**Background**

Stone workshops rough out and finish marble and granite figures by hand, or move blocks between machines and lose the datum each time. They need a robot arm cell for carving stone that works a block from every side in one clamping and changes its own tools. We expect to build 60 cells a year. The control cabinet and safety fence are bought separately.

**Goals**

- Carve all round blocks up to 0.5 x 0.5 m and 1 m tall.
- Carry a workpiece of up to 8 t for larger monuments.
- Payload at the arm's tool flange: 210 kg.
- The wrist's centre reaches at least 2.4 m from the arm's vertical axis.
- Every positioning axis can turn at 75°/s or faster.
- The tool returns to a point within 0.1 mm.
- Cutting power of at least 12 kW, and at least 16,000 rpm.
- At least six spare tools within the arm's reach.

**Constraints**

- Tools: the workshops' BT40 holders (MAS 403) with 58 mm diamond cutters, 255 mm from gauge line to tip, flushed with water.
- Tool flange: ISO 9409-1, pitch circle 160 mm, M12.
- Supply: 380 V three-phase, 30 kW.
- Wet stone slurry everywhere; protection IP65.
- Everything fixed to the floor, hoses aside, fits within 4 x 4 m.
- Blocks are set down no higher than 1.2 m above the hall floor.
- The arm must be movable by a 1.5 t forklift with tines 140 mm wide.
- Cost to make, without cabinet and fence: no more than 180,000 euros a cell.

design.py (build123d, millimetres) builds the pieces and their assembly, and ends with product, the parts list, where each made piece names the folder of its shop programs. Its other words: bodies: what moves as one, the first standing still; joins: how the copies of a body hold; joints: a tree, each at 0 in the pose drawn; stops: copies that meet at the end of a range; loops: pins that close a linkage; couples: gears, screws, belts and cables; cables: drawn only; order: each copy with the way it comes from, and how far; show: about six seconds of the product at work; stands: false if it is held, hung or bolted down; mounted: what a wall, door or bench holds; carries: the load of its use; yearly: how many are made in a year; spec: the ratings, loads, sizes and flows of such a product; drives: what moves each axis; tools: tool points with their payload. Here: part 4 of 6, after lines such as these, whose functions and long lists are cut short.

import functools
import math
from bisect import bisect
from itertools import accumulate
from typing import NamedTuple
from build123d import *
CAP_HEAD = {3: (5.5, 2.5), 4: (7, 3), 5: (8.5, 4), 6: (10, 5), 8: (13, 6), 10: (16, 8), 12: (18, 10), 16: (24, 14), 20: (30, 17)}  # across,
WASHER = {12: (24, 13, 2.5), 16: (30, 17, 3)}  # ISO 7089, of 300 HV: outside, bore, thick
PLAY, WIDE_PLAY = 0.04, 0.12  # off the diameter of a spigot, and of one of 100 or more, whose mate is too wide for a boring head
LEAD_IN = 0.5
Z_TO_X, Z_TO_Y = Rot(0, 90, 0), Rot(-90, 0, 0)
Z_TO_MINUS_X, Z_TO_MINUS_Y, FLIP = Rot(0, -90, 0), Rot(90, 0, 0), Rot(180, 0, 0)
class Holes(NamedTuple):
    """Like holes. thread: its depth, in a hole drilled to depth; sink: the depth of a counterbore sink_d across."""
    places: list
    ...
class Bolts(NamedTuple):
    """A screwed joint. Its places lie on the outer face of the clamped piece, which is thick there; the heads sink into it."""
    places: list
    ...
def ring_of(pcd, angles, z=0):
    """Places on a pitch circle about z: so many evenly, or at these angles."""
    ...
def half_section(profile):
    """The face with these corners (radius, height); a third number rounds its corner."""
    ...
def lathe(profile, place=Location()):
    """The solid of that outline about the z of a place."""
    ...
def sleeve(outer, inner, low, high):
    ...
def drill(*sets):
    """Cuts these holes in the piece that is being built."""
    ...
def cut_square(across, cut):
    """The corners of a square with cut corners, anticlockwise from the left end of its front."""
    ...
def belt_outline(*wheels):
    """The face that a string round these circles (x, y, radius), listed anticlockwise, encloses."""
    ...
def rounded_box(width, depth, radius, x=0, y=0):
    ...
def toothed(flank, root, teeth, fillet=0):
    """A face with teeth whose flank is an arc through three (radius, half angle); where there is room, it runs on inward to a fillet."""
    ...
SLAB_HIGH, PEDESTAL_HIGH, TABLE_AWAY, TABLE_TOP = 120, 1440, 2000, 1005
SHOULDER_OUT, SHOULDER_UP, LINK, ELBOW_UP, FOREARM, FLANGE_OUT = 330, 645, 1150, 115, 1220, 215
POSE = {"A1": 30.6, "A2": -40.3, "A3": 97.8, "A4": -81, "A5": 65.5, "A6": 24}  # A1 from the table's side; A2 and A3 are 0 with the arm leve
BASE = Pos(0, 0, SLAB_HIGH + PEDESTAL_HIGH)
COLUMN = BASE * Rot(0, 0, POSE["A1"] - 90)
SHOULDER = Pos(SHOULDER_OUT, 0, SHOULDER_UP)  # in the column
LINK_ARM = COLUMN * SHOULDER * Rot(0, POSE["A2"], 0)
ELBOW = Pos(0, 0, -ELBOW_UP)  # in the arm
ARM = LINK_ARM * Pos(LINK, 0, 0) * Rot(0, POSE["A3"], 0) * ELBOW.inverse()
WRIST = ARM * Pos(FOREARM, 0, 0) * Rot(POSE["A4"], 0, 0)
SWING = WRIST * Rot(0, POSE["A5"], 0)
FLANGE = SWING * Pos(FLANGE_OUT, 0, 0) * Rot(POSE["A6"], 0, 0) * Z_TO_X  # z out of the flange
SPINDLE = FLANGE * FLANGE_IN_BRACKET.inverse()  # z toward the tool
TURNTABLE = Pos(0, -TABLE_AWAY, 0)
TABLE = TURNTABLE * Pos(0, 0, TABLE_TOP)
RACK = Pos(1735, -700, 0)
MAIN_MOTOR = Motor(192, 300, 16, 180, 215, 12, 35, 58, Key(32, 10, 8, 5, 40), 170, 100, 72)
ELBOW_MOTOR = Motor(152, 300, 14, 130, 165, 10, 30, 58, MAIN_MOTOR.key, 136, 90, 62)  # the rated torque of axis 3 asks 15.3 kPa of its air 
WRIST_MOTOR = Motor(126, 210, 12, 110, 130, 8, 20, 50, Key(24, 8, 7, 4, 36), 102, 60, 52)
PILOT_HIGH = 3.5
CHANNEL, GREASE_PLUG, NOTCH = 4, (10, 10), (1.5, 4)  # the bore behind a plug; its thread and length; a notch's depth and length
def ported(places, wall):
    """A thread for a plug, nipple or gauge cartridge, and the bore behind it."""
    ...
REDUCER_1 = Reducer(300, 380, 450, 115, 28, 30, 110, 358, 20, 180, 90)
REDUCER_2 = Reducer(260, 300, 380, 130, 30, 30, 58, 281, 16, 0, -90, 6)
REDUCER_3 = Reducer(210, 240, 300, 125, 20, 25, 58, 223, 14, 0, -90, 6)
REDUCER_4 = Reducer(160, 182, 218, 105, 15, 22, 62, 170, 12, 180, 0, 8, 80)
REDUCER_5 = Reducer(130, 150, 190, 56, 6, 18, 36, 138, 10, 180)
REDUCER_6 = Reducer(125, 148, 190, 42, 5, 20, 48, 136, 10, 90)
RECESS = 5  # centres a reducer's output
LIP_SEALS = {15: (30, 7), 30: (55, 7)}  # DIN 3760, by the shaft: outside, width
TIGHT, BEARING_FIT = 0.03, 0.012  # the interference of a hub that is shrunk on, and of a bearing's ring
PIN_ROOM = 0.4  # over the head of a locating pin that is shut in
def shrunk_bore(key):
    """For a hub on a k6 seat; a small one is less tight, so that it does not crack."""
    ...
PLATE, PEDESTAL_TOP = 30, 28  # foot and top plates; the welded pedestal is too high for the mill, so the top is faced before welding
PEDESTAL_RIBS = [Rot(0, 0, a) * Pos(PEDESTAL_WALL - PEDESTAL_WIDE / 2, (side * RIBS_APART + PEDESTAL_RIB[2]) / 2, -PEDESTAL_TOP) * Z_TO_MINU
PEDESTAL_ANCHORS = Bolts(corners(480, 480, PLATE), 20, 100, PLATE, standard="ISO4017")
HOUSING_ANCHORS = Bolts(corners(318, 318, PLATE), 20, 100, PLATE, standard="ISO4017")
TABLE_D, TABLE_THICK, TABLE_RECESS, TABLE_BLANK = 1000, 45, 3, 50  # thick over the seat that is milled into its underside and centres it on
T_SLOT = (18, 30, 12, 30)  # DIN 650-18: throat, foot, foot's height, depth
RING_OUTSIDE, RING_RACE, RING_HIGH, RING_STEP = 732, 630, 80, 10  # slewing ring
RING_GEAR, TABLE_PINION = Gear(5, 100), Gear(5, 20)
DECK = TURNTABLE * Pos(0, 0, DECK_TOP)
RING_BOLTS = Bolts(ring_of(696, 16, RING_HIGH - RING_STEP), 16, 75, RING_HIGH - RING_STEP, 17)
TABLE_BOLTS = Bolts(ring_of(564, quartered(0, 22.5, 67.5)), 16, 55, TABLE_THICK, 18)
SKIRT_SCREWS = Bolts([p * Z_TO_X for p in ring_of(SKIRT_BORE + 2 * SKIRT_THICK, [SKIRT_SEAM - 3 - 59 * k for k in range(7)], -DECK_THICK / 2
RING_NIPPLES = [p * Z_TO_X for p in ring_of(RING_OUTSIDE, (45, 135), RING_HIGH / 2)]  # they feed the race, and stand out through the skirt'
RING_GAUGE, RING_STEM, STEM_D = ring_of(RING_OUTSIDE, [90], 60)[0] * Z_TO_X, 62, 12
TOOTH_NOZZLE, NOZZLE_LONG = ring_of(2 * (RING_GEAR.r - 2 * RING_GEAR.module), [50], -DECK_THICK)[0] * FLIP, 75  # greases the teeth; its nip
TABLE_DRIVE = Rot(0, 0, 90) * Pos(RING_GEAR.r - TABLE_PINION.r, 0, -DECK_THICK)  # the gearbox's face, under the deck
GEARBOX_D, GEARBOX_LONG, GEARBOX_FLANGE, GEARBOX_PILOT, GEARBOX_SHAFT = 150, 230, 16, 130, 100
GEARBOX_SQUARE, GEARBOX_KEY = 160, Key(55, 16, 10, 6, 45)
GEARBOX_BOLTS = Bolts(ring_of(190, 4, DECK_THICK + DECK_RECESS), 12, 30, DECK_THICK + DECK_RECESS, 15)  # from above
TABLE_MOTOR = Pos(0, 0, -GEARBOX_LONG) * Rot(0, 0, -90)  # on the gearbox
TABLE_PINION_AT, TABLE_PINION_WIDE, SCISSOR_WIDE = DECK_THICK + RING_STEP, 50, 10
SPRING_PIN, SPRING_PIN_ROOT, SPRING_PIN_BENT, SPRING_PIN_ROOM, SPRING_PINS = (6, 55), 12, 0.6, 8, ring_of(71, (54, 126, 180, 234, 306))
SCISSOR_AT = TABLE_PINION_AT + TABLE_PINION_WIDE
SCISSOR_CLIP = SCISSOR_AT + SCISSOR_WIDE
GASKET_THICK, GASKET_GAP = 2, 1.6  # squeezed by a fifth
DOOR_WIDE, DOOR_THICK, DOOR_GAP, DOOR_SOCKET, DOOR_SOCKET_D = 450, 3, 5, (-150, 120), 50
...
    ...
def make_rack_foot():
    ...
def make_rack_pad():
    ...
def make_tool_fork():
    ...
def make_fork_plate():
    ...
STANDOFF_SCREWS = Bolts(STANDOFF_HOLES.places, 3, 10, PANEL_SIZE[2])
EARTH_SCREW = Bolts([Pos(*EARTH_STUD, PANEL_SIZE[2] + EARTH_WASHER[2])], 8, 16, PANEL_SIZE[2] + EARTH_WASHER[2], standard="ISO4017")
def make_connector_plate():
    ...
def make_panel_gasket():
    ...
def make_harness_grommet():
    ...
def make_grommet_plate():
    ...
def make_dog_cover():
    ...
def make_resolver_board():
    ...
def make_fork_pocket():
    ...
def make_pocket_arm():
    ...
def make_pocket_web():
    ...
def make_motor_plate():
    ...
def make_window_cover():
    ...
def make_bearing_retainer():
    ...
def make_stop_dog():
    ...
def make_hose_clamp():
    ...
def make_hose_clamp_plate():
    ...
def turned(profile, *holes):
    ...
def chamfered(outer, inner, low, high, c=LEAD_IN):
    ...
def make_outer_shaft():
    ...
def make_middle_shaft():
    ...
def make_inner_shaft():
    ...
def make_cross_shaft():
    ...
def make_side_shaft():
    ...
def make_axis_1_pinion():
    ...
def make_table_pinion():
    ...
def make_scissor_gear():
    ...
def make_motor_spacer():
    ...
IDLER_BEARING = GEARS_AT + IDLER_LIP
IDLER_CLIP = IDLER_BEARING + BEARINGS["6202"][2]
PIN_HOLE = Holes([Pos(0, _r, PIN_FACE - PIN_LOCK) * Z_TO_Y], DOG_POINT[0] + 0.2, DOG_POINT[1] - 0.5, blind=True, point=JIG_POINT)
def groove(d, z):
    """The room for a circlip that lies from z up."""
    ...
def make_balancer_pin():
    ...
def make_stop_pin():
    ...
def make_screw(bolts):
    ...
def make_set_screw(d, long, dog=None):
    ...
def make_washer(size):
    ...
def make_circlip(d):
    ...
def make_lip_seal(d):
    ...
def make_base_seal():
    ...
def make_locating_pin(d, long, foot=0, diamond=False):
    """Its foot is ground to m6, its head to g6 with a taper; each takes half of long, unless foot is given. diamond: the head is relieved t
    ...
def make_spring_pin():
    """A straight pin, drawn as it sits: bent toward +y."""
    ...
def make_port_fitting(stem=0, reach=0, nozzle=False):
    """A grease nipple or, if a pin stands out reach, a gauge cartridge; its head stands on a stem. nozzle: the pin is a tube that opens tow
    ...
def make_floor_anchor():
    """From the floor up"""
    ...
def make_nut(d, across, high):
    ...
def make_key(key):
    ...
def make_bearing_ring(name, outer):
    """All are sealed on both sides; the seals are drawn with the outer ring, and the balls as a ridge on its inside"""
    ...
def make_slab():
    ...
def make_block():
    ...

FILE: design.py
def make_t_nut():
    neck, foot, low, high = T_NUT
    with BuildPart() as nut:
        Box(foot, foot, low, align=(Align.CENTER, Align.CENTER, Align.MIN))
        Box(foot, neck, high, align=(Align.CENTER, Align.CENTER, Align.MIN))
        drill(Holes([Pos(0, 0, high)], CLAMP_BOLT.size, high))
    return nut.part


def make_thrust_pad():
    d, thick, deep = THRUST_PAD
    return turned([(0, 0), (d / 2, 0), (d / 2, 4), (d / 2 - 4, thick), (CLAMP_SCREW.size / 2, thick), (CLAMP_SCREW.size / 2, thick - deep), (0, thick - deep)])


def motor_stations(m):
    """From the flange backward: front bearing, stator, rear bearing, brake, resolver."""
    return {name: (-a * m.length, -b * m.length) for name, a, b in
            (("front", 0.09, 0.03), ("stator", 0.6, 0.13), ("rear", 0.69, 0.64), ("brake", 0.85, 0.72), ("resolver", 0.96, 0.88))}


def make_motor_case(m):
    at, waist = motor_stations(m), m.pcd / 2 - CAP_HEAD[m.screw][0] / 2 - 2
    bore = m.key.shaft + 0.4
    room = [(0, PILOT_HIGH), (bore / 2, PILOT_HIGH), (bore / 2, at["front"][1]), (m.bearing / 2, at["front"][1]), (m.bearing / 2, at["front"][0]), (m.stator / 2, at["front"][0]),
            (m.stator / 2, at["rear"][1]), (m.bearing / 2, at["rear"][1]), (m.bearing / 2, at["brake"][1]), (m.stator / 2 - 8, at["brake"][1]), (m.stator / 2 - 8, at["brake"][0]),
            (m.bearing / 2, at["brake"][0]), (m.bearing / 2, 4 - m.length), (0, 4 - m.length)]
    with BuildPart() as case:
        extrude(flat(cut_square(m.square, 0.07 * m.square)), m.flange, dir=(0, 0, -1))
        extrude(flat(cut_square(m.square - 2, m.square - 2 - waist * math.sqrt(2))), 0.87 * m.length, dir=(0, 0, -1))
        revolve(half_section([(0, PILOT_HIGH), ((m.pilot - WIDE_PLAY) / 2, PILOT_HIGH), ((m.pilot - WIDE_PLAY) / 2, -1), (0.36 * m.square, -1), (0.36 * m.square, -m.length, 8), (0, -m.length)]), Axis.Z)
        add([lathe(sleeve(26, 0, -32, 0), Pos(*m.plug(side)) * Z_TO_X) for side in (1, -1)])
        revolve(half_section(room), Axis.Z, mode=Mode.SUBTRACT)
        drill(m.bolts().clear())
    return case.part


def make_motor_rotor(m):
    at, r = motor_stations(m), m.key.shaft / 2
    with BuildPart() as rotor:
        revolve(half_section([(0, m.shaft_length), (r - 1, m.shaft_length), (r, m.shaft_length - 1), (r, at["stator"][1] - 8), (m.rotor / 2, at["stator"][1] - 8), (m.rotor / 2, at["stator"][0] + 8),
                              (r, at["stator"][0] + 8), (r, at["resolver"][0]), (0, at["resolver"][0])]), Axis.Z)
        add(m.key.solid(m.shaft_length - 4 - m.key.length / 2))
    return rotor.part


def make_motor_part(m, part):
    outer, inner = {"stator": (m.stator, m.rotor + 2), "brake": (m.stator - 16, m.key.shaft + 1), "resolver": (m.bearing, m.key.shaft + 1)}[part]
    return turned(sleeve(outer, inner, *motor_stations(m)[part]))


def make_motor_bearing(m):
    return turned(sleeve(m.bearing, m.key.shaft + 0.06, 0, 0.05 * m.length))


def race_of(r):
    """The diameters between which a reducer's bearings lie."""
    return r.race, r.race - 2 * r.bearing


def head_of(r):
    """The carrier's diameter under the seal and at its notch."""
    return max(r.output - WIDE_PLAY, race_of(r)[1] - 0.06)


def bearing_levels(r):
    return [r.channel - CHANNEL / 2 - r.bearing, r.cover - r.length]


def input_bearing(r, play=0):
    """The outline of an input where it runs in its carrier, from the back to the front."""
    bore, low = r.bore / 2 - play, r.cover + 12 - r.length
    return [(bore, low + play), (bore + 4, low + play), (bore + 4, low + 10 - play), (bore, low + 10 - play)]


def make_reducer_case(r, bolts):
    (outer, inner), (front, back), flange = race_of(r), bearing_levels(r), -r.flange_at - r.flange_thick
    cover = [(r.input_seal / 2, -r.length), (r.input_seal / 2, back)] if r.cover else []
    case = [(outer / 2, -r.flange_at), (r.flange / 2 - 2, -r.flange_at), (r.flange / 2, -r.flange_at - 2), (r.flange / 2, flange), ((r.body - WIDE_PLAY) / 2, flange), ((r.body - WIDE_PLAY) / 2, 1 - r.length),
            (r.body / 2 - 1, -r.length), *cover, (outer / 2, back), (outer / 2, back + r.bearing), (inner / 2 + 1, back + r.bearing), (inner / 2 + 1, front), (outer / 2, front)]
    with BuildPart() as piece:
        revolve(half_section(case), Axis.Z)
        for holes in (bolts.clear(), *r.ports()):
            drill(holes)
    return piece.part


def carrier_profile(r):
    inner, back, out = race_of(r)[1] / 2 - 0.03, r.cover + 1 - r.length, (r.output - WIDE_PLAY) / 2
    step = 0.5 - r.flange_at if out < inner else r.channel - CHANNEL / 2 + 0.2
    seal = [(r.bore / 2, -2 - INPUT_SEAL), (r.input_seal / 2, -2 - INPUT_SEAL), (r.input_seal / 2, 0)] if r.input_seal else [(r.bore / 2, 0)]
    return [(r.output / 2 - 1, 0), (out, -1), (out, step), (inner, step), (inner, back), (r.bore / 2, back), *input_bearing(r), *seal]


INPUT_SEAL = 7  # wide


def notched(profile, notch, *holes):
    """A turned piece with the V notch, at that place, into which a gauge cartridge's pin drops."""
    deep, long = NOTCH
    with BuildPart() as piece:
        revolve(half_section(profile), Axis.Z)
        with Locations(notch * Rot(0, 0, 45)):
            Box(deep * math.sqrt(2), deep * math.sqrt(2), long, mode=Mode.SUBTRACT)
        drill(*holes)
    return piece.part


def notch_of(r):
    return Rot(0, 0, r.gauge + r.notch) * Pos(head_of(r) / 2, 0, r.channel)


def make_reducer_carrier(r, bolts, *holes):
    return notched(carrier_profile(r), notch_of(r), bolts.tapped(), *holes)


def make_carrier_1():
    """With the pipe, its maker's option, through which the harness rises."""
    r, top = REDUCER_1, BASE_SEAT - PIPE_TOP
    return notched([(PIPE_BORE / 2, 0), *carrier_profile(r)[:-1], (r.bore / 2, -15), (PIPE_D / 2, -15), (PIPE_D / 2, top), (PIPE_BORE / 2, top)], notch_of(r), OUTPUT_BOLTS_1.tapped())


def make_main_bearing(r):
    return turned(sleeve(*race_of(r), 0, r.bearing))


def make_reducer_seal(r):
    return turned(sleeve(r.race, head_of(r) + 0.06, -r.flange_at - r.seal, -r.flange_at))


def make_gauge(r):
    return make_port_fitting(reach=(r.flange - head_of(r)) / 2 - 0.05)


def make_centre_gear():
    with BuildPart() as gear:
        extrude(CENTRE_GEAR.outline().moved(Pos(0, 0, GEAR_1_LOW)), GEAR_1_WIDE, dir=(0, 0, 1))
        r, low, high = REDUCER_1.bore / 2 - 0.03, BASE_SEAT + 15.2, GEAR_1_LOW + 1
        revolve(half_section([(0, high), (r, high), *[(x, BASE_SEAT - z) for x, z in input_bearing(REDUCER_1, 0.03)], (r, low), (0, low)]), Axis.Z)
        drill(Holes([Pos(0, 0, GEAR_1_LOW + GEAR_1_WIDE)], PIPE_D + 2, 140))
    return gear.part


def make_input_gear(r, motor_at):
    """The reducer's input, which takes the keyed shaft of a motor whose flange lies at motor_at."""
    key, top = MAIN_MOTOR.key, motor_at - 7
    floor, back = motor_at - MAIN_MOTOR.shaft_length - 3, r.cover + 1 - r.length
    with BuildPart() as gear:
        revolve(half_section([(key.shaft / 2, top), (r.bore / 2 - 0.03, top), *input_bearing(r, 0.03)[::-1], (r.bore / 2 - 0.03, back), (0, back), (0, floor), (key.shaft / 2, floor)]), Axis.Z)
        add(key.keyway(floor, top), mode=Mode.SUBTRACT)
    return gear.part


def make_input_4():
    with BuildPart() as shaft:
        outline = sleeve(REDUCER_4.bore - 0.06, SHAFT_4.d, -REDUCER_4.length, -2)
        revolve(half_section([*outline[:2], *input_bearing(REDUCER_4, 0.03), *outline[2:]]), Axis.Z)
        add(SHAFT_4.key.keyway(-REDUCER_4.length, 0), mode=Mode.SUBTRACT)
    return shaft.part


def make_input_5():
    key, stub = BEVEL_WHEEL.key, SWING_IN + BEVEL_WHEEL.back
    with BuildPart() as shaft:
        revolve(half_section([(9, -2), (REDUCER_5.bore / 2 - 0.03, -2), *input_bearing(REDUCER_5, 0.03)[::-1], (REDUCER_5.bore / 2 - 0.03, stub), (key.shaft / 2, stub), (key.shaft / 2, stub - 17), (9, stub - 17)]), Axis.Z)
        add(key.solid(stub - 8.5))
    return shaft.part


def make_input_6():
    key, stub, seat = MITRE.key, SIDE_SHAFT_X + MITRE.back - (FLANGE_OUT - FLANGE_THICK), (MITRE.key.shaft + BEARING_FIT) / 2
    with BuildPart() as shaft:
        revolve(half_section([(0, -2), (REDUCER_6.bore / 2 - 0.03, -2), *input_bearing(REDUCER_6, 0.03)[::-1], (REDUCER_6.bore / 2 - 0.03, stub), (seat, stub), (seat, stub - 17), (0, stub - 17)]), Axis.Z)
        add(key.solid(stub - 8.5))
    return shaft.part


def make_bevel(b, recess=0):
    """recess: the diameter of a bearing seat in its front."""
    pitch, cone, root, r = b.pitch, b.cone, b.root, b.module * b.teeth / 2
    tip, base = pitch + math.atan(b.module / cone), math.asin(math.sin(pitch) * math.cos(math.radians(20)))
    roll = lambda a: math.acos(min(math.cos(a) / math.cos(base), 1)) / math.sin(base) - math.acos(min(math.tan(base) / math.tan(a), 1))
    low = max(base, root)
    angles = [low, pitch, tip]
    flank = [(cone * math.tan(a), math.degrees((math.pi * b.module / 2 - 0.15) / 2 / r + roll(pitch) - roll(a))) for a in angles]
    teeth = lambda s: toothed([(s * r, a) for r, a in flank], s * cone * math.tan(root), b.teeth).outer_wire().moved(Pos(0, 0, s * cone))
    (heel_r, heel_z), (toe_r, toe_z) = b.on_cone(cone, root - 0.03), b.toe
    rim = [(toe_r, toe_z), b.on_cone(cone - b.face, tip + 0.01), b.on_cone(cone, tip + 0.01), (heel_r, heel_z)]
    with BuildPart() as gear:
        add(Solid.make_loft([teeth(0.25), teeth(1)], ruled=True))
        revolve(half_section([(0, toe_z), *rim, (0, heel_z)]), Axis.Z, mode=Mode.INTERSECT)
        revolve(half_section(sleeve(min(b.hub, 2 * heel_r - 1), 0, heel_z, b.back)), Axis.Z, clean=False)
        front, bore = FOREARM - SHAFT_5.front - 1 if recess else 0, shrunk_bore(b.key) / 2
        seat = [(recess / 2, 0), (recess / 2, BEVEL_SEAT), (bore, BEVEL_SEAT)] if recess else [(bore, 0)]
        add([lathe([(0, 0), *seat, (bore, b.back), (0, b.back)]), b.key.keyway(front, b.back)], mode=Mode.SUBTRACT, clean=False)
    return gear.part


def make_pulley(p):
    r, wide = pulley_r(p.teeth), BELT_WIDE + 2
    with BuildPart() as pulley:
        with BuildSketch():
            Circle(r)
            with PolarLocations(r - 0.6, p.teeth):
                Circle(1.55, mode=Mode.SUBTRACT)
        extrude(amount=wide)
        if p.hub:
            revolve(half_section(sleeve(p.hub, 0, wide, wide + p.hub_long)), Axis.Z)
        (high, thick), at = PULLEY_FLANGE, wide if p.flange_behind else -PULLEY_FLANGE[1]
        revolve(half_section(sleeve(2 * (r + high), 0, at, at + thick)), Axis.Z)
        add(p.key.keyway(-thick, wide + p.hub_long), mode=Mode.SUBTRACT)
        drill(Holes([FLIP], p.key.shaft - TIGHT * p.shrunk, wide + p.hub_long), *p.holes())
    return pulley.part


def make_belt(first, second, centres):
    with BuildPart() as belt:
        for more, mode in ((BELT_THICK, Mode.ADD), (0.02, Mode.SUBTRACT)):
            extrude(belt_outline((0, 0, pulley_r(first.teeth) + more), (centres, 0, pulley_r(second.teeth) + more)), BELT_WIDE, dir=(0, 0, 1), mode=mode)
    return belt.part


COUPLING = (42, -271, -226, -207)  # diameter; x of its back, of the step in its bore, of its front
COUPLING_HOLE = over_key(WRIST_MOTOR.key, COUPLING[0] / 2, -252)


def make_coupling():
    d, back, step, front = COUPLING
    with BuildPart() as coupling:
        revolve(half_section([(d / 2, back), (d / 2, front), (SHAFT_6.d / 2, front), (SHAFT_6.d / 2, step), (WRIST_MOTOR.key.shaft / 2, step), (WRIST_MOTOR.key.shaft / 2, back)]), Axis.Z)
        add([WRIST_MOTOR.key.keyway(back, step), SHAFT_6.key.keyway(step, front)], mode=Mode.SUBTRACT)
        drill(COUPLING_HOLE)
    return coupling.part


SLEWING_PORTS = ported([*RING_NIPPLES, RING_GAUGE], (RING_OUTSIDE - RING_RACE) / 2)


def make_slewing_outer():
    r, top = RING_RACE / 2, RING_HIGH - RING_STEP
    with BuildPart() as ring:
        revolve(half_section([(RING_OUTSIDE / 2, 0), (RING_OUTSIDE / 2, top), (r, top), (r, 50), (r + 10, 40), (r, 30), (r, 0)]), Axis.Z)
        for holes in (RING_BOLTS.clear(), *SLEWING_PORTS):
            drill(holes)
    return ring.part


SLEWING_THREADS = TABLE_BOLTS.moved(Pos(0, 0, RING_HIGH + TABLE_THICK)).tapped()


def make_slewing_inner():
    r = RING_RACE / 2 - 0.05
    with BuildPart() as ring:
        add(notched([(0, RING_STEP), (r, RING_STEP), (r, 30), (r + 10, 40), (r, 50), (r, RING_HIGH), (0, RING_HIGH)], Pos(0, r, RING_GAUGE.position.Z)))
        extrude(RING_GEAR.outline(inside=True), RING_HIGH, dir=(0, 0, 1), mode=Mode.SUBTRACT)
        drill(SLEWING_THREADS)
    return ring.part


GEARBOX_THREADS = [MAIN_MOTOR.bolts(TABLE_MOTOR).tapped(), GEARBOX_BOLTS.tapped(GEARBOX_FLANGE)]
GEARBOX_MIDDLE = -GEARBOX_LONG + 80  # where its input ends and its output begins


def make_gearbox_case():
    with BuildPart() as case:
        extrude(flat(cut_square(GEARBOX_SQUARE, 8)), GEARBOX_FLANGE, dir=(0, 0, -1))
        extrude(flat(cut_square(MAIN_MOTOR.square, 14)).moved(Pos(0, 0, -GEARBOX_LONG)), 40, dir=(0, 0, 1))
        revolve(half_section([(0, 12), ((GEARBOX_PILOT - WIDE_PLAY) / 2, 12), ((GEARBOX_PILOT - WIDE_PLAY) / 2, -1), (GEARBOX_D / 2, -1), (GEARBOX_D / 2, -GEARBOX_LONG), (0, -GEARBOX_LONG)]), Axis.Z)
        revolve(half_section([(0, 12), (28, 12), (28, -10), (55, -10), (55, GEARBOX_MIDDLE), (32, GEARBOX_MIDDLE), (32, GEARBOX_MIDDLE - 10), (28, GEARBOX_MIDDLE - 10), (28, RECESS - GEARBOX_LONG), (MAIN_MOTOR.pilot / 2, RECESS - GEARBOX_LONG),
                              (MAIN_MOTOR.pilot / 2, -GEARBOX_LONG), (0, -GEARBOX_LONG)]), Axis.Z, mode=Mode.SUBTRACT)
        drill(*GEARBOX_THREADS)
    return case.part


def make_gearbox_output():
    r = GEARBOX_KEY.shaft / 2
    with BuildPart() as shaft:
        revolve(half_section([(0, GEARBOX_SHAFT), (r, GEARBOX_SHAFT), (r, -10.1), (54.97, -10.1), (54.97, GEARBOX_MIDDLE + 0.1), (0, GEARBOX_MIDDLE + 0.1)]), Axis.Z)
        add(GEARBOX_KEY.solid(TABLE_PINION_AT + TABLE_PINION_WIDE / 2))
        add(groove(GEARBOX_KEY.shaft, SCISSOR_CLIP), mode=Mode.SUBTRACT)
    return shaft.part


def make_gearbox_input():
    key, low = MAIN_MOTOR.key, 7 - GEARBOX_LONG
    with BuildPart() as hub:
        revolve(half_section([(key.shaft / 2, low), (27.97, low), (27.97, GEARBOX_MIDDLE - 9.95), (31.97, GEARBOX_MIDDLE - 9.95), (31.97, GEARBOX_MIDDLE), (0, GEARBOX_MIDDLE), (0, low + 55), (key.shaft / 2, low + 55)]), Axis.Z)
        add(key.keyway(low, low + 55), mode=Mode.SUBTRACT)
    return hub.part


def balancer_eye():
    """Round y; a spherical bearing fills the fork."""
    return lathe([(BALANCER_PIN / 2, -FORK_GAP / 2 + 1), (24, -FORK_GAP / 2 + 1), (24, -EYE_WIDE / 2), (EYE_D / 2, -EYE_WIDE / 2), (EYE_D / 2, EYE_WIDE / 2), (24, EYE_WIDE / 2), (24, FORK_GAP / 2 - 1),
                  (BALANCER_PIN / 2, FORK_GAP / 2 - 1)], Z_TO_Y)


def make_balancer_cylinder():
    r = CYLINDER_D / 2
    with BuildPart() as cylinder:
        revolve(half_section([(0, 26), (15, 26), (15, CYLINDER_FROM), (r, CYLINDER_FROM, 12), (r, CYLINDER_TO, 8), (ROD_D / 2 + 0.03, CYLINDER_TO), (ROD_D / 2 + 0.03, CYLINDER_TO - 30),
                              (PISTON_D / 2, CYLINDER_TO - 30), (PISTON_D / 2, CYLINDER_FROM + 20), (0, CYLINDER_FROM + 20)]), Axis.Z)
        add(balancer_eye())
        for side in (-1, 1):  # two gas accumulators
            add(lathe([(0, 90), (36, 90, 30), (36, 300, 30), (0, 300)], Pos(-72, side * 37, 0)))
    return cylinder.part


def make_balancer_rod():
    """From its eye backward."""
    with BuildPart() as rod:
        revolve(half_section([(0, -26), (15, -26), (15, -50), (ROD_D / 2, -50), (ROD_D / 2, 30 - ROD_LONG), (PISTON_D / 2 - 0.03, 30 - ROD_LONG), (PISTON_D / 2 - 0.03, -ROD_LONG), (0, -ROD_LONG)]), Axis.Z)
        add(balancer_eye())
    return rod.part


def make_buffer():
    return turned(chamfered(BUFFER_D, STOP_PIN_D + 0.1, 0, BUFFER_LONG, 1))


def make_hose_bush(potted=False):
    """Rubber, squeezed between the hose and the arm's wall; potted: the hose ends in it, and the motors' leads leave it."""
    r, bore = (BUSH_D + GRIP) / 2, HOSE_D / 2
    end = [(0, BUSH_LONG), (0, BUSH_LONG / 2), (bore, BUSH_LONG / 2)] if potted else [(bore, BUSH_LONG)]
    return turned([(bore, 0), (r - 1, 0), (r, 2), (r, BUSH_LONG - 2), (r - 1, BUSH_LONG), *end])


def make_socket(d, way_through=0):
    """A panel socket with its contact insert, or a gland with its rubber insert: its flange lies on z = 0, its threaded neck points into the panel."""
    with BuildPart() as socket:
        revolve(half_section([(0.36 * d, -SOCKET_NECK), (d / 2, -SOCKET_NECK), (d / 2, 0), (0.56 * d, 0), (0.56 * d, 4), (0.48 * d, 4), (0.48 * d, 0.8 * d), (0.36 * d, 0.8 * d)]), Axis.Z)
        revolve(half_section(sleeve(0.8 * d, way_through, -PANEL_SIZE[2], PANEL_SIZE[2])), Axis.Z)
    return socket.part


def make_motor_socket():
    """Its flange lies on z = 0; its insert stands through the panel."""
    (wide, high, tall), insert = MOTOR_SOCKET_HOOD, [size - 2 for size in MOTOR_SOCKET_CUT]
    with BuildPart() as socket:
        for size, low, top, mode in ((MOTOR_SOCKET_FLANGE[:2], 0, MOTOR_SOCKET_FLANGE[2], Mode.ADD), ((wide, high), 0, tall, Mode.ADD), (insert, -SOCKET_NECK, 0, Mode.ADD), (insert, 10, tall, Mode.SUBTRACT)):
            extrude(belt_outline(*rounded_box(*size, 3)).moved(Pos(0, 0, low)), top - low, dir=(0, 0, 1), mode=mode)
        drill(MOTOR_SOCKET_SCREWS.moved(MOTOR_SOCKET.inverse()).clear())
    return socket.part


def make_socket_nut(d):
    return make_nut(d, SOCKET_NUT_ACROSS[d], SOCKET_NUT)


SOCKET_NUT_ACROSS = {20: 24, 32: 36, 40: 46, 50: 60}


SPINDLE_FACE = SLEEVE_FRONT + SPINDLE_FLANGE[1]
SPINDLE_STATOR, SPINDLE_BEARINGS = (-110, 60), (122, 140, 158, -140)
SPINDLE_BAND = (-195, -155)
SPINDLE_PORTS = ring_of(70, 7, SPINDLE_BACK - 22)


def make_spindle_body():
    r = (SPINDLE_D - WIDE_PLAY) / 2
    return turned([(0, SPINDLE_BACK), (r - 4, SPINDLE_BACK), (r - 4, SPINDLE_BAND[1]), (r - 1, SPINDLE_BAND[1]), (r - 1, SLEEVE_FRONT - 70), (r, SLEEVE_FRONT - 68), (r, SLEEVE_FRONT), (SPINDLE_FLANGE[0] / 2, SLEEVE_FRONT),
                   (SPINDLE_FLANGE[0] / 2, SPINDLE_FACE), (r - 2, SPINDLE_FACE), (r - 4, SPINDLE_FACE + 24), (43, SPINDLE_NOSE - 16), (34, SPINDLE_NOSE - 2), (28, SPINDLE_NOSE - 2), (28, 174), (40, 174), (40, 100),
                   (51, 90), (51, -120), (40, -120), (40, -150), (45, -150), (45, SPINDLE_BACK + 20), (0, SPINDLE_BACK + 20)], SPINDLE_SCREWS.clear())


TAPER_END, JAWS, JAW_STROKE, JAW_SPREAD, JAW_BACK = SPINDLE_NOSE - TAPER[2], 4, 10, 2.8, 60  # the drawbar goes forward by the stroke, and the jaws open along a cone of the bore
JAW_CONE = (-PULL_STUD[3] - 1, 5)  # where it begins, from the taper's end, and how much of it the jaws lie on


def make_spindle_shaft():
    """With its two drive keys."""
    gauge, end, _ = TAPER
    start, opened = TAPER_END + JAW_CONE[0], JAW_STROKE + JAW_CONE[1]
    r = end / 2 + opened * JAW_SPREAD / JAW_STROKE
    wide = [(end / 2, start), (r, start + opened), (r, TAPER_END - 7), (end / 2, TAPER_END - 7)]
    with BuildPart() as shaft:
        revolve(half_section([(gauge / 2, SPINDLE_NOSE), (27.5, SPINDLE_NOSE), (27.5, SPINDLE_STATOR[1] - 10), (33, SPINDLE_STATOR[1] - 10), (33, SPINDLE_STATOR[0] + 10), (27.5, SPINDLE_STATOR[0] + 10),
                              (27.5, -170), (end / 2, -170), *wide, (end / 2, TAPER_END)]), Axis.Z)
        with PolarLocations(DRIVE_SLOT[1] + 0.4, 2):
            add(Solid.make_box(8, DRIVE_SLOT[0] - 0.2, 9, Plane((0, 0.1 - DRIVE_SLOT[0] / 2, SPINDLE_NOSE - 1))))
    return shaft.part


def make_drawbar():
    """Bored for the flushing water, with its pack of disc springs; the jaws hook behind its head."""
    head = TAPER_END - JAW_BACK + 5
    return turned([(2, head + 6), (7.5, head + 6), (7.5, head), (4.5, head), (4.5, head - 6), (8, head - 6), (8, -160), (12, -160), (12, -180), (24, -180), (24, -205), (2, -205)])


def make_collet_jaw():
    _, _, neck, at, head, _ = PULL_STUD
    hook, bore, outside = neck / 2 + 0.2, head / 2 + 0.2, TAPER[1] / 2 - 0.02
    start, long = JAW_CONE
    cone = [(outside + long * JAW_SPREAD / JAW_STROKE, start + long), (outside, start)]
    section = [(hook, start + long), *cone, (9.5, start - 3), (9.5, -JAW_BACK), (4.7, -JAW_BACK), (4.7, 5 - JAW_BACK), (bore, 5 - JAW_BACK), (bore, hook - bore - at - 0.18), (hook, -at - 0.18)]
    with BuildPart() as jaw:
        revolve(half_section(section), Axis.Z, 300 / JAWS)
    return jaw.part


def make_pull_stud():
    """z = 0 lies on the taper's end."""
    collar, thick, neck, at, head, long = PULL_STUD
    cone = (head - neck) / 2
    return turned([(2, 25), (8, 25), (8, 0), (collar / 2, 0), (collar / 2, -thick), (neck / 2, -thick), (neck / 2, -at), (head / 2, -at - cone), (head / 2, 1.5 - long), (head / 2 - 1.5, -long), (2, -long)])


def make_spindle_fitting():
    return turned(sleeve(18, 14, 0, 22))


def make_tool_holder():
    """BT40 form AD, bored through for the flushing water, with a long nose for tools on G1/2; z = 0 is the gauge line."""
    gauge, end, long = TAPER
    (across, low, high), (middle, wide, root), (slot, floor, reach) = HOLDER_FLANGE, V_GROOVE, DRIVE_SLOT
    r, narrow = across / 2, wide / 2 - (across - root) / 2 * math.tan(math.radians(30))
    flange = [(r, low), (r, middle - wide / 2), (root / 2, middle - narrow), (root / 2, middle + narrow), (r, middle + wide / 2), (r, high)]
    with BuildPart() as holder:
        revolve(half_section([(4, 28 - long), (8, 28 - long), (8, -long), (end / 2, -long), (gauge / 2, 0), (gauge / 2, low), *flange, (25, high), (25, 62),
                              (21, 68), (21, HOLDER_LONG), (TOOL_THREAD / 2, HOLDER_LONG), (TOOL_THREAD / 2, HOLDER_LONG - 24), (4, HOLDER_LONG - 24)]), Axis.Z)
        with PolarLocations(floor, 2):
            Box(r, slot, reach, align=(Align.MIN, Align.CENTER, Align.MIN), mode=Mode.SUBTRACT)
    return holder.part


def make_diamond_tool():
    """A segmented cup cutter, flushed through its middle."""
    with BuildPart() as tool:
        revolve(half_section([(4, -18), (TOOL_THREAD / 2, -18), (TOOL_THREAD / 2, 0), (21, 0), (21, 8), (TOOL_D / 2, 14), (TOOL_D / 2, TOOL_LONG), (TOOL_D / 2 - 8, TOOL_LONG), (TOOL_D / 2 - 8, 24), (4, 24)]), Axis.Z)
        with Locations([Pos(0, 0, TOOL_LONG) * Rot(0, 0, a) for a in (0, 60, 120)]):
            Box(TOOL_D + 2, 5, 36, mode=Mode.SUBTRACT)
    return tool.part


# ======================================================================================================================
# Where everything stands
# ======================================================================================================================
ON_SLAB = Pos(0, 0, SLAB_HIGH)
HOUSING = TURNTABLE * Pos(0, 0, SLAB_HIGH + PLATE) * Rot(0, 0, 180) * Z_TO_MINUS_Y
DOOR = HOUSING * DOOR_IN_SHELL
GEARBOX = DECK * TABLE_DRIVE
SPARE_HOLDER = RACK_DECK * FORKS[1] * Pos(0, 0, FORK_THICK / 2 + V_GROOVE[0]) * FLIP
HOLDER = SPINDLE * Pos(0, 0, SPINDLE_NOSE)
BELT_CASE = ARM * CASE
CROSS_TURN = 4.5 * 360 / SWING_GEAR.teeth  # a gap of its gear meets the idler's tooth
SHAFT_TURN = {"A4": 0, "A5": POSE["A4"] + 180, "A6": POSE["A4"] + 180 + POSE["A5"] - CROSS_TURN - 180 / MITRE.teeth}
SHAFT = {a: ARM * Z_TO_X * Rot(0, 0, turn) for a, turn in SHAFT_TURN.items()}
CROSS, SIDE, IDLE = SWING * Z_TO_MINUS_Y * Rot(0, 0, CROSS_TURN), SWING * SIDE_SHAFT_AT, SWING * IDLER_AT
MITRES = [SHAFT["A6"] * Pos(0, 0, FOREARM) * FLIP, CROSS * FLIP, SIDE, SWING * Pos(SIDE_SHAFT_X, 0, 0) * Z_TO_X * Rot(0, 0, 180 / MITRE.teeth)]
REDUCER_AT = {"A1": COLUMN * AXIS_1, "A2": LINK_ARM * AXIS_2, "A3": LINK_ARM * Pos(LINK, 0, 0) * AXIS_3, "A4": ARM * AXIS_4, "A5": WRIST * AXIS_5, "A6": SWING * AXIS_6}
CARRIER_AT = {"A1": BASE * AXIS_1, "A2": COLUMN * SHOULDER * AXIS_2, "A3": ARM * ELBOW * AXIS_3, "A4": WRIST * AXIS_4_IN_WRIST, "A5": SWING * AXIS_5, "A6": FLANGE * Pos(0, 0, -FLANGE_THICK)}
REDUCERS = {"A1": (REDUCER_1, CASE_BOLTS_1, OUTPUT_BOLTS_1), "A2": (REDUCER_2, CASE_BOLTS_2, OUTPUT_BOLTS_2), "A3": (REDUCER_3, CASE_BOLTS_3, OUTPUT_BOLTS_3),
            "A4": (REDUCER_4, CASE_BOLTS_4, OUTPUT_BOLTS_4), "A5": (REDUCER_5, CASE_BOLTS_5, OUTPUT_BOLTS_5), "A6": (REDUCER_6, CASE_BOLTS_6, OUTPUT_BOLTS_6)}
MOTOR_AT = {"A1": COLUMN * MOTOR_1, "A2": COLUMN * MOTOR_2, "A3": ARM * MOTOR_3, "A7": GEARBOX * TABLE_MOTOR} | {a: BELT_CASE * p for a, p in WRIST_MOTORS.items()}
ROTOR_AT = MOTOR_AT | {"A6": SHAFT["A6"] * Pos(0, 0, ARM_BACK - CASE_DEEP - SPACER_LONG)}
MOTORS = {"Main motor": (MAIN_MOTOR, ["A1", "A2", "A7"]), "Elbow motor": (ELBOW_MOTOR, ["A3"]), "Wrist motor": (WRIST_MOTOR, ["A4", "A5", "A6"])}
PULLEY_AT = {"A4": SHAFT["A4"] * Pos(0, 0, BELT_AT["A4"] - BELT_WIDE - 1), "A5": SHAFT["A5"] * Pos(0, 0, BELT_AT["A5"] + 1) * FLIP}
CLAMPED = [LINK_ARM * p for p in HOSE_CLAMPS] + [COLUMN * COLUMN_CLAMP]

HOSE_END = SPINDLE * STRUT * HOLDER_ON_STRUT
STOPS = [COLUMN * STOP_2, LINK_ARM * STOP_3, COLUMN * STOP_1]
HUB_SCREWS = [PULLEY_AT["A4"] * set_screw_in(*OUTER_PULLEY.holes()), PULLEY_AT["A5"] * set_screw_in(*MIDDLE_PULLEY.holes()), SHAFT["A6"] * set_screw_in(COUPLING_HOLE)]
OIL_PORTS = [COLUMN * COLUMN_OIL, WRIST * WRIST_OIL, SWING * SWING_OIL]
GREASE_PORTS = [REDUCER_AT[a] * r.port(turn) for a, (r, *_) in REDUCERS.items() for turn in (90, -90)] + [SWING * COVER * COVER_PORT.places[0]]
BALANCER_PINS = [COLUMN * COLUMN_PIN, LINK_ARM * LINK_PIN]
PIN_SCREWS = [p * PIN_HOLE.places[0] * Pos(0, 0, PIN_SCREW[1] - PIN_HOLE.depth) for p in BALANCER_PINS]
BEARING_AT = {"6009": [BELT_CASE], "6006": [SHAFT["A5"] * Pos(0, 0, z) for z in MIDDLE_BEARINGS], "6702": [SHAFT["A6"] * Pos(0, 0, z) for z in STEADY_AT],
              "6202": [MITRES[0] * Pos(0, 0, MITRE_BEARING), SIDE * Pos(0, 0, MITRE_BEARING), SIDE * Pos(0, 0, SIDE_BEARING), IDLE * Pos(0, 0, IDLER_BEARING)],
              "6002": [WRIST * CAP * Pos(0, 0, -CAP_REACH), CROSS * Pos(0, 0, CROSS_BEARING)]}
CLIPPED = {  # by the shaft's diameter: each circlip's shaft, its frame, and where it lies
    15: [(name, frame, z) for name, frame, clips in (("Inner shaft", SHAFT["A6"], SHAFT_6.clips), ("Cross shaft", CROSS, CROSS_SHAFT.clips), ("Side shaft", SIDE, SIDE_SHAFT.clips), ("Idler pin", IDLE, [IDLER_CLIP])) for z in clips],
    30: [("Middle shaft", SHAFT["A5"], z) for z in SHAFT_5.clips], 45: [("Outer shaft", SHAFT["A4"], z) for z in SHAFT_4.clips], 55: [("Gearbox output", GEARBOX, SCISSOR_CLIP)]}
SHIMS = [p * Pos(0, 0, MITRE_BACK) for p in MITRES[:3]] + [p * Pos(0, 0, GEAR_FLOOR) for p in (CROSS, SIDE)]
JAWS_AT = [SPINDLE * Pos(0, 0, TAPER_END) * Rot(0, 0, 360 * k / JAWS) for k in range(JAWS)]
RACK_FLOOR = Pos(0, 0, RACK_FOOT[2] - RACK_LOW)  # under a foot
RACK_TIES = [p * RACK_ANCHOR.places[0] * Pos(0, 0, WASHER[12][2]) for p in RACK_FEET]  # where the anchors' nuts stand
LEVELLING = Bolts([RACK_FLOOR * Pos(RACK_FOOT_HOLE.places[0].position.X, 0, RACK_PAD[2] + 100)], 16, 100, 0, standard="ISO4017")
# Cap screws are of class 12.9; those in aluminium without a washer are tightened as class 8.8. All screws but those of the block's clamps and the rack's feet go in with thread locker, which also seals their holes.
# The milled joints of reducers, motors, caps, covers and the belt case are closed with anaerobic flange sealant
SCREWS = {  # each screwed joint, and the frames in which it stands
    "Pedestal anchor": (PEDESTAL_ANCHORS, [ON_SLAB]), "Turntable anchor": (HOUSING_ANCHORS, [TURNTABLE * ON_SLAB]), "Ring bolt": (RING_BOLTS, [DECK]), "Table bolt": (TABLE_BOLTS, [TABLE]),
    "Skirt screw": (SKIRT_SCREWS, [DECK]), "Gearbox screw": (GEARBOX_BOLTS, [GEARBOX]), "Service cover screw": (DOOR_SCREWS, [DOOR]), "Clamp bolt": (CLAMP_BOLT, CLAMPS), "Pressure screw": (CLAMP_SCREW, CLAMPS),
    "Levelling screw": (LEVELLING, RACK_FEET), "Rack lid screw": (RACK_LID_SCREWS, [RACK_DECK]), "Fork screw": (FORK_SCREWS, [RACK_DECK * p for p in FORKS]), "Base bolt": (BASE_BOLTS, [BASE]),
    "Connector plate screw": (PANEL_SCREWS, [BASE * PANEL]), "Board screw": (BOARD_SCREWS, [BASE * BOARD]), "Standoff screw": (STANDOFF_SCREWS, [BASE * PANEL]), "Earth screw": (EARTH_SCREW, [BASE * PANEL]),
    "Pocket screw": (POCKET_SCREWS, [BASE * p for p in POCKET_ARMS]), "Hose clamp screw": (HOSE_CLAMP.screws(), CLAMPED), "Tube bolt": (TUBE_BOLTS, [ARM]),
    "Belt case screw": (CASE_SCREWS, [BELT_CASE]), "Cap screw": (CAP_SCREWS, [WRIST * CAP]), "Gear cover screw": (COVER_SCREWS, [SWING * COVER]), "Bracket bolt": (BRACKET_BOLTS, [FLANGE]),
    "Strut screw": (STRUT_SCREWS, [SPINDLE * STRUT]), "Holder screw": (HOSE_HOLDER.screws(), [HOSE_END]),
    "Spindle screw": (SPINDLE_SCREWS, [SPINDLE]), "Box floor screw": (BOX_FLOOR_SCREWS, [ARM * BOX]), "Box end screw": (BOX_END_SCREWS, [ARM * BOX * p for p in BOX_ENDS]),
    "Box cover screw": (BOX_COVER_SCREWS, [ARM * BOX * p for p in BOX_ENDS]), "Main motor screw": (MAIN_MOTOR.bolts(), [MOTOR_AT[a] for a in ("A1", "A2", "A7")]),
    "Elbow motor screw": (ELBOW_MOTOR.bolts(), [MOTOR_AT["A3"]]), "Wrist motor screw": (WRIST_MOTOR.bolts(), [MOTOR_AT["A4"], MOTOR_AT["A5"]]),
    "Spacer screw": (SPACER_SCREWS, [MOTOR_AT["A6"]]), "Motor plate screw": (PLATE_SCREWS, [BELT_CASE * p for p in MOTOR_PLATES.values()]), "Window screw": (WINDOW_SCREWS, [BELT_CASE * WINDOW]),
    "Retainer screw": (RETAINER_SCREWS, [BELT_CASE * FLIP]), "Sleeve screw": (SIDE_SCREWS, [SIDE]), "Dog cover screw": (DOG_SCREWS, [BASE * DOG_COVER_AT]),
    "Grommet plate screw": (GROMMET_SCREWS, [COLUMN * Pos(0, 0, DRUM_TOP)]), "Motor socket screw": (MOTOR_SOCKET_SCREWS, [BASE * PANEL]),
} | {f"{a} case bolt": (r[1], [REDUCER_AT[a]]) for a, r in REDUCERS.items()} | {f"{a} output bolt": (r[2], [CARRIER_AT[a]]) for a, r in REDUCERS.items()}


def placed(piece, places):
    return [p * piece for p in places]


def screws(name):
    bolts, frames = SCREWS[name]
    return placed(make_screw(bolts), bolts.heads(*frames))


def washers(size, heads):
    return placed(make_washer(size), [p * Pos(0, 0, -WASHER[size][2]) for p in heads])


def in_motors(name, make, *part, at=MOTOR_AT):
    motor, axes = MOTORS[name]
    return placed(make(motor, *part), [at[a] for a in axes])


def motor_bearings(name):
    motor, axes = MOTORS[name]
    return placed(make_motor_bearing(motor), [MOTOR_AT[a] * Pos(0, 0, motor_stations(motor)[end][0]) for a in axes for end in ("front", "rear")])


def main_bearings(a):
    return placed(make_main_bearing(REDUCERS[a][0]), [REDUCER_AT[a] * Pos(0, 0, z) for z in bearing_levels(REDUCERS[a][0])])


def rings(name, outer):
    return placed(make_bearing_ring(name, outer), BEARING_AT[name])


def circlips(d):
    return placed(make_circlip(d), [frame * Pos(0, 0, z) for _, frame, z in CLIPPED[d]])


def gauge(a):
    return REDUCER_AT[a] * REDUCERS[a][0].port(0) * make_gauge(REDUCERS[a][0])


def panel_socket(name, way_through=0):
    x, y, d = SOCKETS[name]
    return BASE * PANEL * Pos(x, y, PANEL_SIZE[2]) * make_socket(d, way_through)


def socket_nuts(size):
    return placed(make_socket_nut(size), [BASE * PANEL * Pos(x, y, -SOCKET_NUT) for x, y, d in SOCKETS.values() if d == size])


def keys(*shafts):
    return placed(make_key(shafts[0][1].key), [frame * Pos(shaft.key.floor, 0, z) for frame, shaft in shafts for z in shaft.keys])


if __name__ == "__main__":
    assembly = Compound(children=[
        Location() * make_slab(),  # Slab-1
        ON_SLAB * make_pedestal_foot(),  # Pedestal foot-1
        *placed(make_pedestal_shell(), [ON_SLAB * Pos(0, 0, PLATE) * Rot(0, 0, a) * Z_TO_MINUS_Y for a in (90, 270)]),  # Pedestal shell
        BASE * ON_PEDESTAL.inverse() * make_pedestal_top(),  # Pedestal top-1
        *placed(make_pedestal_rib(), [BASE * p for p in PEDESTAL_RIBS]),  # Pedestal rib
        TURNTABLE * ON_SLAB * make_housing_foot(),  # Turntable foot-1
        HOUSING * make_housing_shell(),  # Turntable shell-1
        *placed(make_door_bar(), [HOUSING * p for p in DOOR_BARS]),  # Door bar
        DOOR * Pos(0, 0, -(GASKET_GAP + GASKET_THICK) / 2) * make_door_gasket(),  # Door gasket-1
        DOOR * make_service_cover(),  # Service cover-1
        DOOR * Pos(*DOOR_SOCKET, DOOR_THICK) * make_socket(DOOR_SOCKET_D),  # Table socket-1
        DOOR * Pos(*DOOR_SOCKET, -SOCKET_NUT) * make_socket_nut(DOOR_SOCKET_D),  # M50 lock nut-1
        DECK * UNDER_DECK.inverse() * make_deck(),  # Deck-1
        DECK * make_skirt(),  # Skirt-1
        DECK * make_slewing_outer(),  # Slewing outer ring-1
        DECK * make_slewing_inner(),  # Slewing inner ring-1
        *placed(make_port_fitting(RING_STEM), [DECK * p for p in RING_NIPPLES]),  # Ring nipple
        DECK * RING_GAUGE * make_port_fitting(RING_STEM, (RING_OUTSIDE - RING_RACE) / 2),  # A7 gauge cartridge-1
        DECK * TOOTH_NOZZLE * make_port_fitting(reach=NOZZLE_LONG, nozzle=True),  # Tooth nozzle-1
        GEARBOX * make_gearbox_case(),  # Gearbox case-1
        GEARBOX * make_gearbox_output(),  # Gearbox output-1
        GEARBOX * Rot(0, 0, -90) * make_gearbox_input(),  # Gearbox input-1
        GEARBOX * Pos(0, 0, TABLE_PINION_AT) * make_table_pinion(),  # Table pinion-1
        *placed(make_spring_pin(), [GEARBOX * Pos(0, 0, TABLE_PINION_AT) * p for p in SPRING_PINS]),  # Spring pin
        GEARBOX * Pos(0, 0, SCISSOR_AT) * make_scissor_gear(),  # Scissor gear-1
        TABLE * make_table_plate(),  # Table plate-1
        TABLE * make_block(),  # Marble block-1
        *placed(make_clamp_angle(), CLAMPS),  # Clamp angle
        *placed(make_clamp_gusset(), [p * Pos(0, GUSSET_THICK + 6, 0) * Z_TO_MINUS_Y for p in CLAMPS]),  # Clamp gusset
        *placed(make_t_nut(), [p * CLAMP_BOLT.places[0] * Pos(0, 0, -CLAMP_THICK - T_SLOT[3] + T_SLOT[2] - T_NUT[2]) for p in CLAMPS]),  # T-nut
        *placed(make_thrust_pad(), [p * CLAMP_SCREW.places[0] * Pos(0, 0, -CLAMP_SCREW.thick - CLAMP_THICK - CLAMP_GAP) for p in CLAMPS]),  # Thrust pad
        *placed(make_nut(CLAMP_SCREW.size, *JAM_NUT), [p * CLAMP_HOLES[1].places[0] for p in CLAMPS]),  # Jam nut
        *placed(make_rack_end(), [RACK * Pos(0, y, 0) * Z_TO_MINUS_Y for y in (RACK_SHEET, RACK_LONG)]),  # Rack end
        *placed(make_rack_side(), [RACK * Pos(0, RACK_SHEET, 0), RACK * Pos(0, RACK_LONG - RACK_SHEET, 0) * Rot(0, 0, 180)]),  # Rack side
        RACK_DECK * ON_RACK_TOP.inverse() * make_rack_top(),  # Rack top-1
        RACK_DECK * make_rack_lid(),  # Rack lid-1
        *placed(make_rack_foot(), RACK_FEET),  # Rack foot
        *placed(make_rack_pad(), [p * RACK_FLOOR for p in RACK_FEET]),  # Rack pad
        *placed(make_floor_anchor(), [p * Pos(0, 0, -RACK_LOW - WASHER[12][2]) for p in RACK_TIES]),  # Rack anchor
        *placed(make_nut(12, 18, 10.8), RACK_TIES),  # Anchor nut
        *placed(make_nut(16, 24, 14.8), [p * RACK_FOOT_HOLE.places[0] for p in RACK_FEET]),  # Lock nut
        *placed(make_tool_fork(), [RACK_DECK * p for p in FORKS]),  # Tool fork
        *placed(make_fork_plate(), [RACK_DECK * p * Pos(0, 0, FORK_THICK) for p in FORKS]),  # Fork plate
        BASE * make_base(),  # Base-1
        BASE * BASE_PINS[0] * make_locating_pin(*BASE_PIN, BASE_PIN_FOOT),  # Base pin-1
        BASE * BASE_PINS[1] * make_locating_pin(*BASE_PIN, BASE_PIN_FOOT, diamond=True),  # Diamond pin-1
        BASE * Pos(0, 0, BASE_GROOVE[1] / 2) * make_base_seal(),  # Base seal-1
        BASE * DOG * make_stop_dog(),  # Stop dog-1
        BASE * DOG_COVER_AT * make_dog_cover(),  # Dog cover-1
        BASE * PANEL * make_connector_plate(),  # Connector plate-1
        BASE * PANEL * Pos(0, 0, -(GASKET_GAP + GASKET_THICK) / 2) * make_panel_gasket(),  # Panel gasket-1
        BASE * PANEL * MOTOR_SOCKET * make_motor_socket(),  # Motor socket-1
        panel_socket("Spindle socket"),  # Spindle socket-1
        panel_socket("Brake socket"),  # Brake socket-1
        panel_socket("Data socket"),  # Data socket-1
        panel_socket("Media gland", HARNESS["media"][2]),  # Media gland-1
        *socket_nuts(40),  # M40 lock nut
        *socket_nuts(32),  # M32 lock nut
        *socket_nuts(20),  # M20 lock nut
        BASE * PANEL * Pos(*EARTH_STUD, PANEL_SIZE[2]) * turned(sleeve(*EARTH_WASHER[:2], 0, EARTH_WASHER[2])),  # Earth washer-1
        BASE * PANEL * Pos(*EARTH_STUD, -EARTH_NUT[1]) * make_nut(EARTH_SCREW.size, *EARTH_NUT),  # Earth nut-1
        BASE * BOARD * make_resolver_board(),  # Resolver board-1
        *placed(make_nut(3, 5.5, STANDOFF), [BASE * BOARD * p * Pos(0, 0, -BOARD_SIZE[2] - STANDOFF) for p in BOARD_SCREWS.places]),  # Standoff
        *placed(make_pocket_arm(), [BASE * p for p in POCKET_ARMS]),  # Pocket arm
        *placed(make_pocket_web(), [BASE * p * Pos(0, y, 0) * Z_TO_MINUS_Y for p in POCKET_ARMS for y in (POCKET_WEB, POCKET_ARM.width)]),  # Pocket web
        *placed(make_fork_pocket(), [BASE * Pos(s * POCKET_AT[0], POCKET_BACK, POCKET_AT[1]) * Z_TO_Y for s in (1, -1)]),  # Fork pocket
        COLUMN * make_column(),  # Column-1
        COLUMN * Pos(0, 0, DRUM_TOP - GROMMET_THICK) * turned(sleeve(PIPE_SEAL[0], PIPE_D, -PIPE_SEAL[1], 0)),  # Pipe seal-1
        COLUMN * Pos(0, 0, DRUM_TOP - GROMMET_THICK) * make_harness_grommet(),  # Harness grommet-1
        COLUMN * Pos(0, 0, DRUM_TOP) * make_grommet_plate(),  # Grommet plate-1
        *placed(make_set_screw(*OIL_PLUG), [p * Pos(0, 0, -2) for p in OIL_PORTS]),  # Oil plug
        *placed(make_set_screw(*GREASE_PLUG), [p * Pos(0, 0, -1) for p in GREASE_PORTS]),  # Grease plug
        REDUCER_AT["A1"] * make_reducer_case(REDUCER_1, CASE_BOLTS_1),  # A1 reducer case-1
        CARRIER_AT["A1"] * make_carrier_1(),  # A1 reducer carrier-1
        COLUMN * Rot(0, 0, MOTOR_1_ANGLE + 180 / CENTRE_GEAR.teeth) * make_centre_gear(),  # A1 reducer input-1
        *main_bearings("A1"),  # A1 main bearing
        REDUCER_AT["A1"] * make_reducer_seal(REDUCER_1),  # A1 seal-1
        gauge("A1"),  # A1 gauge cartridge-1
        MOTOR_AT["A1"] * Pos(0, 0, MOTOR_1_FACE - GEAR_1_LOW - PINION_1_WIDE) * make_axis_1_pinion(),  # A1 pinion-1
        REDUCER_AT["A2"] * make_reducer_case(REDUCER_2, CASE_BOLTS_2),  # A2 reducer case-1
        CARRIER_AT["A2"] * make_reducer_carrier(REDUCER_2, OUTPUT_BOLTS_2),  # A2 reducer carrier-1
        CARRIER_AT["A2"] * Rot(0, 0, 180) * make_input_gear(REDUCER_2, CHEEK_OUT - CHEEK_IN),  # A2 reducer input-1
        *main_bearings("A2"),  # A2 main bearing
        REDUCER_AT["A2"] * make_reducer_seal(REDUCER_2),  # A2 seal-1
        gauge("A2"),  # A2 gauge cartridge-1
        BALANCER * make_balancer_cylinder(),  # Balancer cylinder-1
        BALANCER * Pos(0, 0, BALANCER_LONG) * make_balancer_rod(),  # Balancer rod-1
        *placed(make_balancer_pin(), BALANCER_PINS),  # Balancer pin
        *placed(make_set_screw(*PIN_SCREW, DOG_POINT), PIN_SCREWS),  # Pin set screw
        *placed(make_stop_pin(), STOPS),  # Stop pin
        *placed(make_buffer(), STOPS),  # Stop buffer
        LINK_ARM * make_link_arm(),  # Link arm-1
        *placed(make_hose_clamp(), HOSE_CLAMP.halves(*CLAMPED)),  # Hose clamp
        *placed(make_hose_clamp_plate(), HOSE_CLAMP.plates(*CLAMPED)),  # Hose clamp plate
        REDUCER_AT["A3"] * make_reducer_case(REDUCER_3, CASE_BOLTS_3),  # A3 reducer case-1
        CARRIER_AT["A3"] * make_reducer_carrier(REDUCER_3, OUTPUT_BOLTS_3, dowel_holes(DOWELS_3, DOWEL_3, PIN_ROOM)),  # A3 reducer carrier-1
        *placed(make_locating_pin(*DOWEL_3, diamond=True), [CARRIER_AT["A3"] * p * FLIP for p in DOWELS_3]),  # A3 dowel
        CARRIER_AT["A3"] * make_input_gear(REDUCER_3, ARM_WEB),  # A3 reducer input-1
        *main_bearings("A3"),  # A3 main bearing
        REDUCER_AT["A3"] * make_reducer_seal(REDUCER_3),  # A3 seal-1
        gauge("A3"),  # A3 gauge cartridge-1
        ARM * make_arm_housing(),  # Arm housing-1
        ARM * HOSE_WAY * Pos(0, BUSH_AT[0], 0) * Z_TO_Y * make_hose_bush(),  # Hose grommet-1
        ARM * HOSE_WAY * Pos(0, BUSH_AT[1], 0) * Z_TO_Y * make_hose_bush(potted=True),  # Harness end-1
        ARM * make_arm_tube(),  # Arm tube-1
        BELT_CASE * make_belt_case(),  # Belt case-1
        BELT_CASE * CASE_DOWELS[0] * FLIP * make_locating_pin(*CASE_DOWEL),  # Case dowel-1
        BELT_CASE * CASE_DIAMOND * make_locating_pin(*CASE_DOWEL, diamond=True),  # Case diamond dowel-1

        *placed(make_motor_plate(), [BELT_CASE * p for p in MOTOR_PLATES.values()]),  # Motor plate
        BELT_CASE * WINDOW * make_window_cover(),  # Window cover-1
        BELT_CASE * FLIP * make_bearing_retainer(),  # Bearing retainer-1
        BELT_CASE * Pos(0, 0, -CASE_DEEP) * make_motor_spacer(),  # Motor spacer-1
        SHAFT["A4"] * make_outer_shaft(),  # Outer shaft-1
        SHAFT["A5"] * make_middle_shaft(),  # Middle shaft-1
        SHAFT["A6"] * make_inner_shaft(),  # Inner shaft-1
        CROSS * make_cross_shaft(),  # Cross shaft-1
        SIDE * make_side_shaft(),  # Side shaft-1
        *circlips(15),  # Circlip 15
        *circlips(30),  # Circlip 30
        *circlips(45),  # Circlip 45
        *circlips(55),  # Circlip 55
        MITRES[0] * Pos(0, 0, BEVEL_SEAT + 2 + LIP_SEALS[15][1]) * FLIP * make_lip_seal(15),  # Inner shaft seal-1
        WRIST * AXIS_4_IN_WRIST * Pos(0, 0, LEAD_IN) * make_lip_seal(30),  # Middle shaft seal-1
        *placed(turned(sleeve(GEAR_SHIM[0], SHAFT_6.d + 0.1, 0, GEAR_SHIM[1])), SHIMS),  # Gear shim
        *keys((SHAFT["A4"], SHAFT_4)),  # Outer key
        *keys((SHAFT["A5"], SHAFT_5)),  # Large key
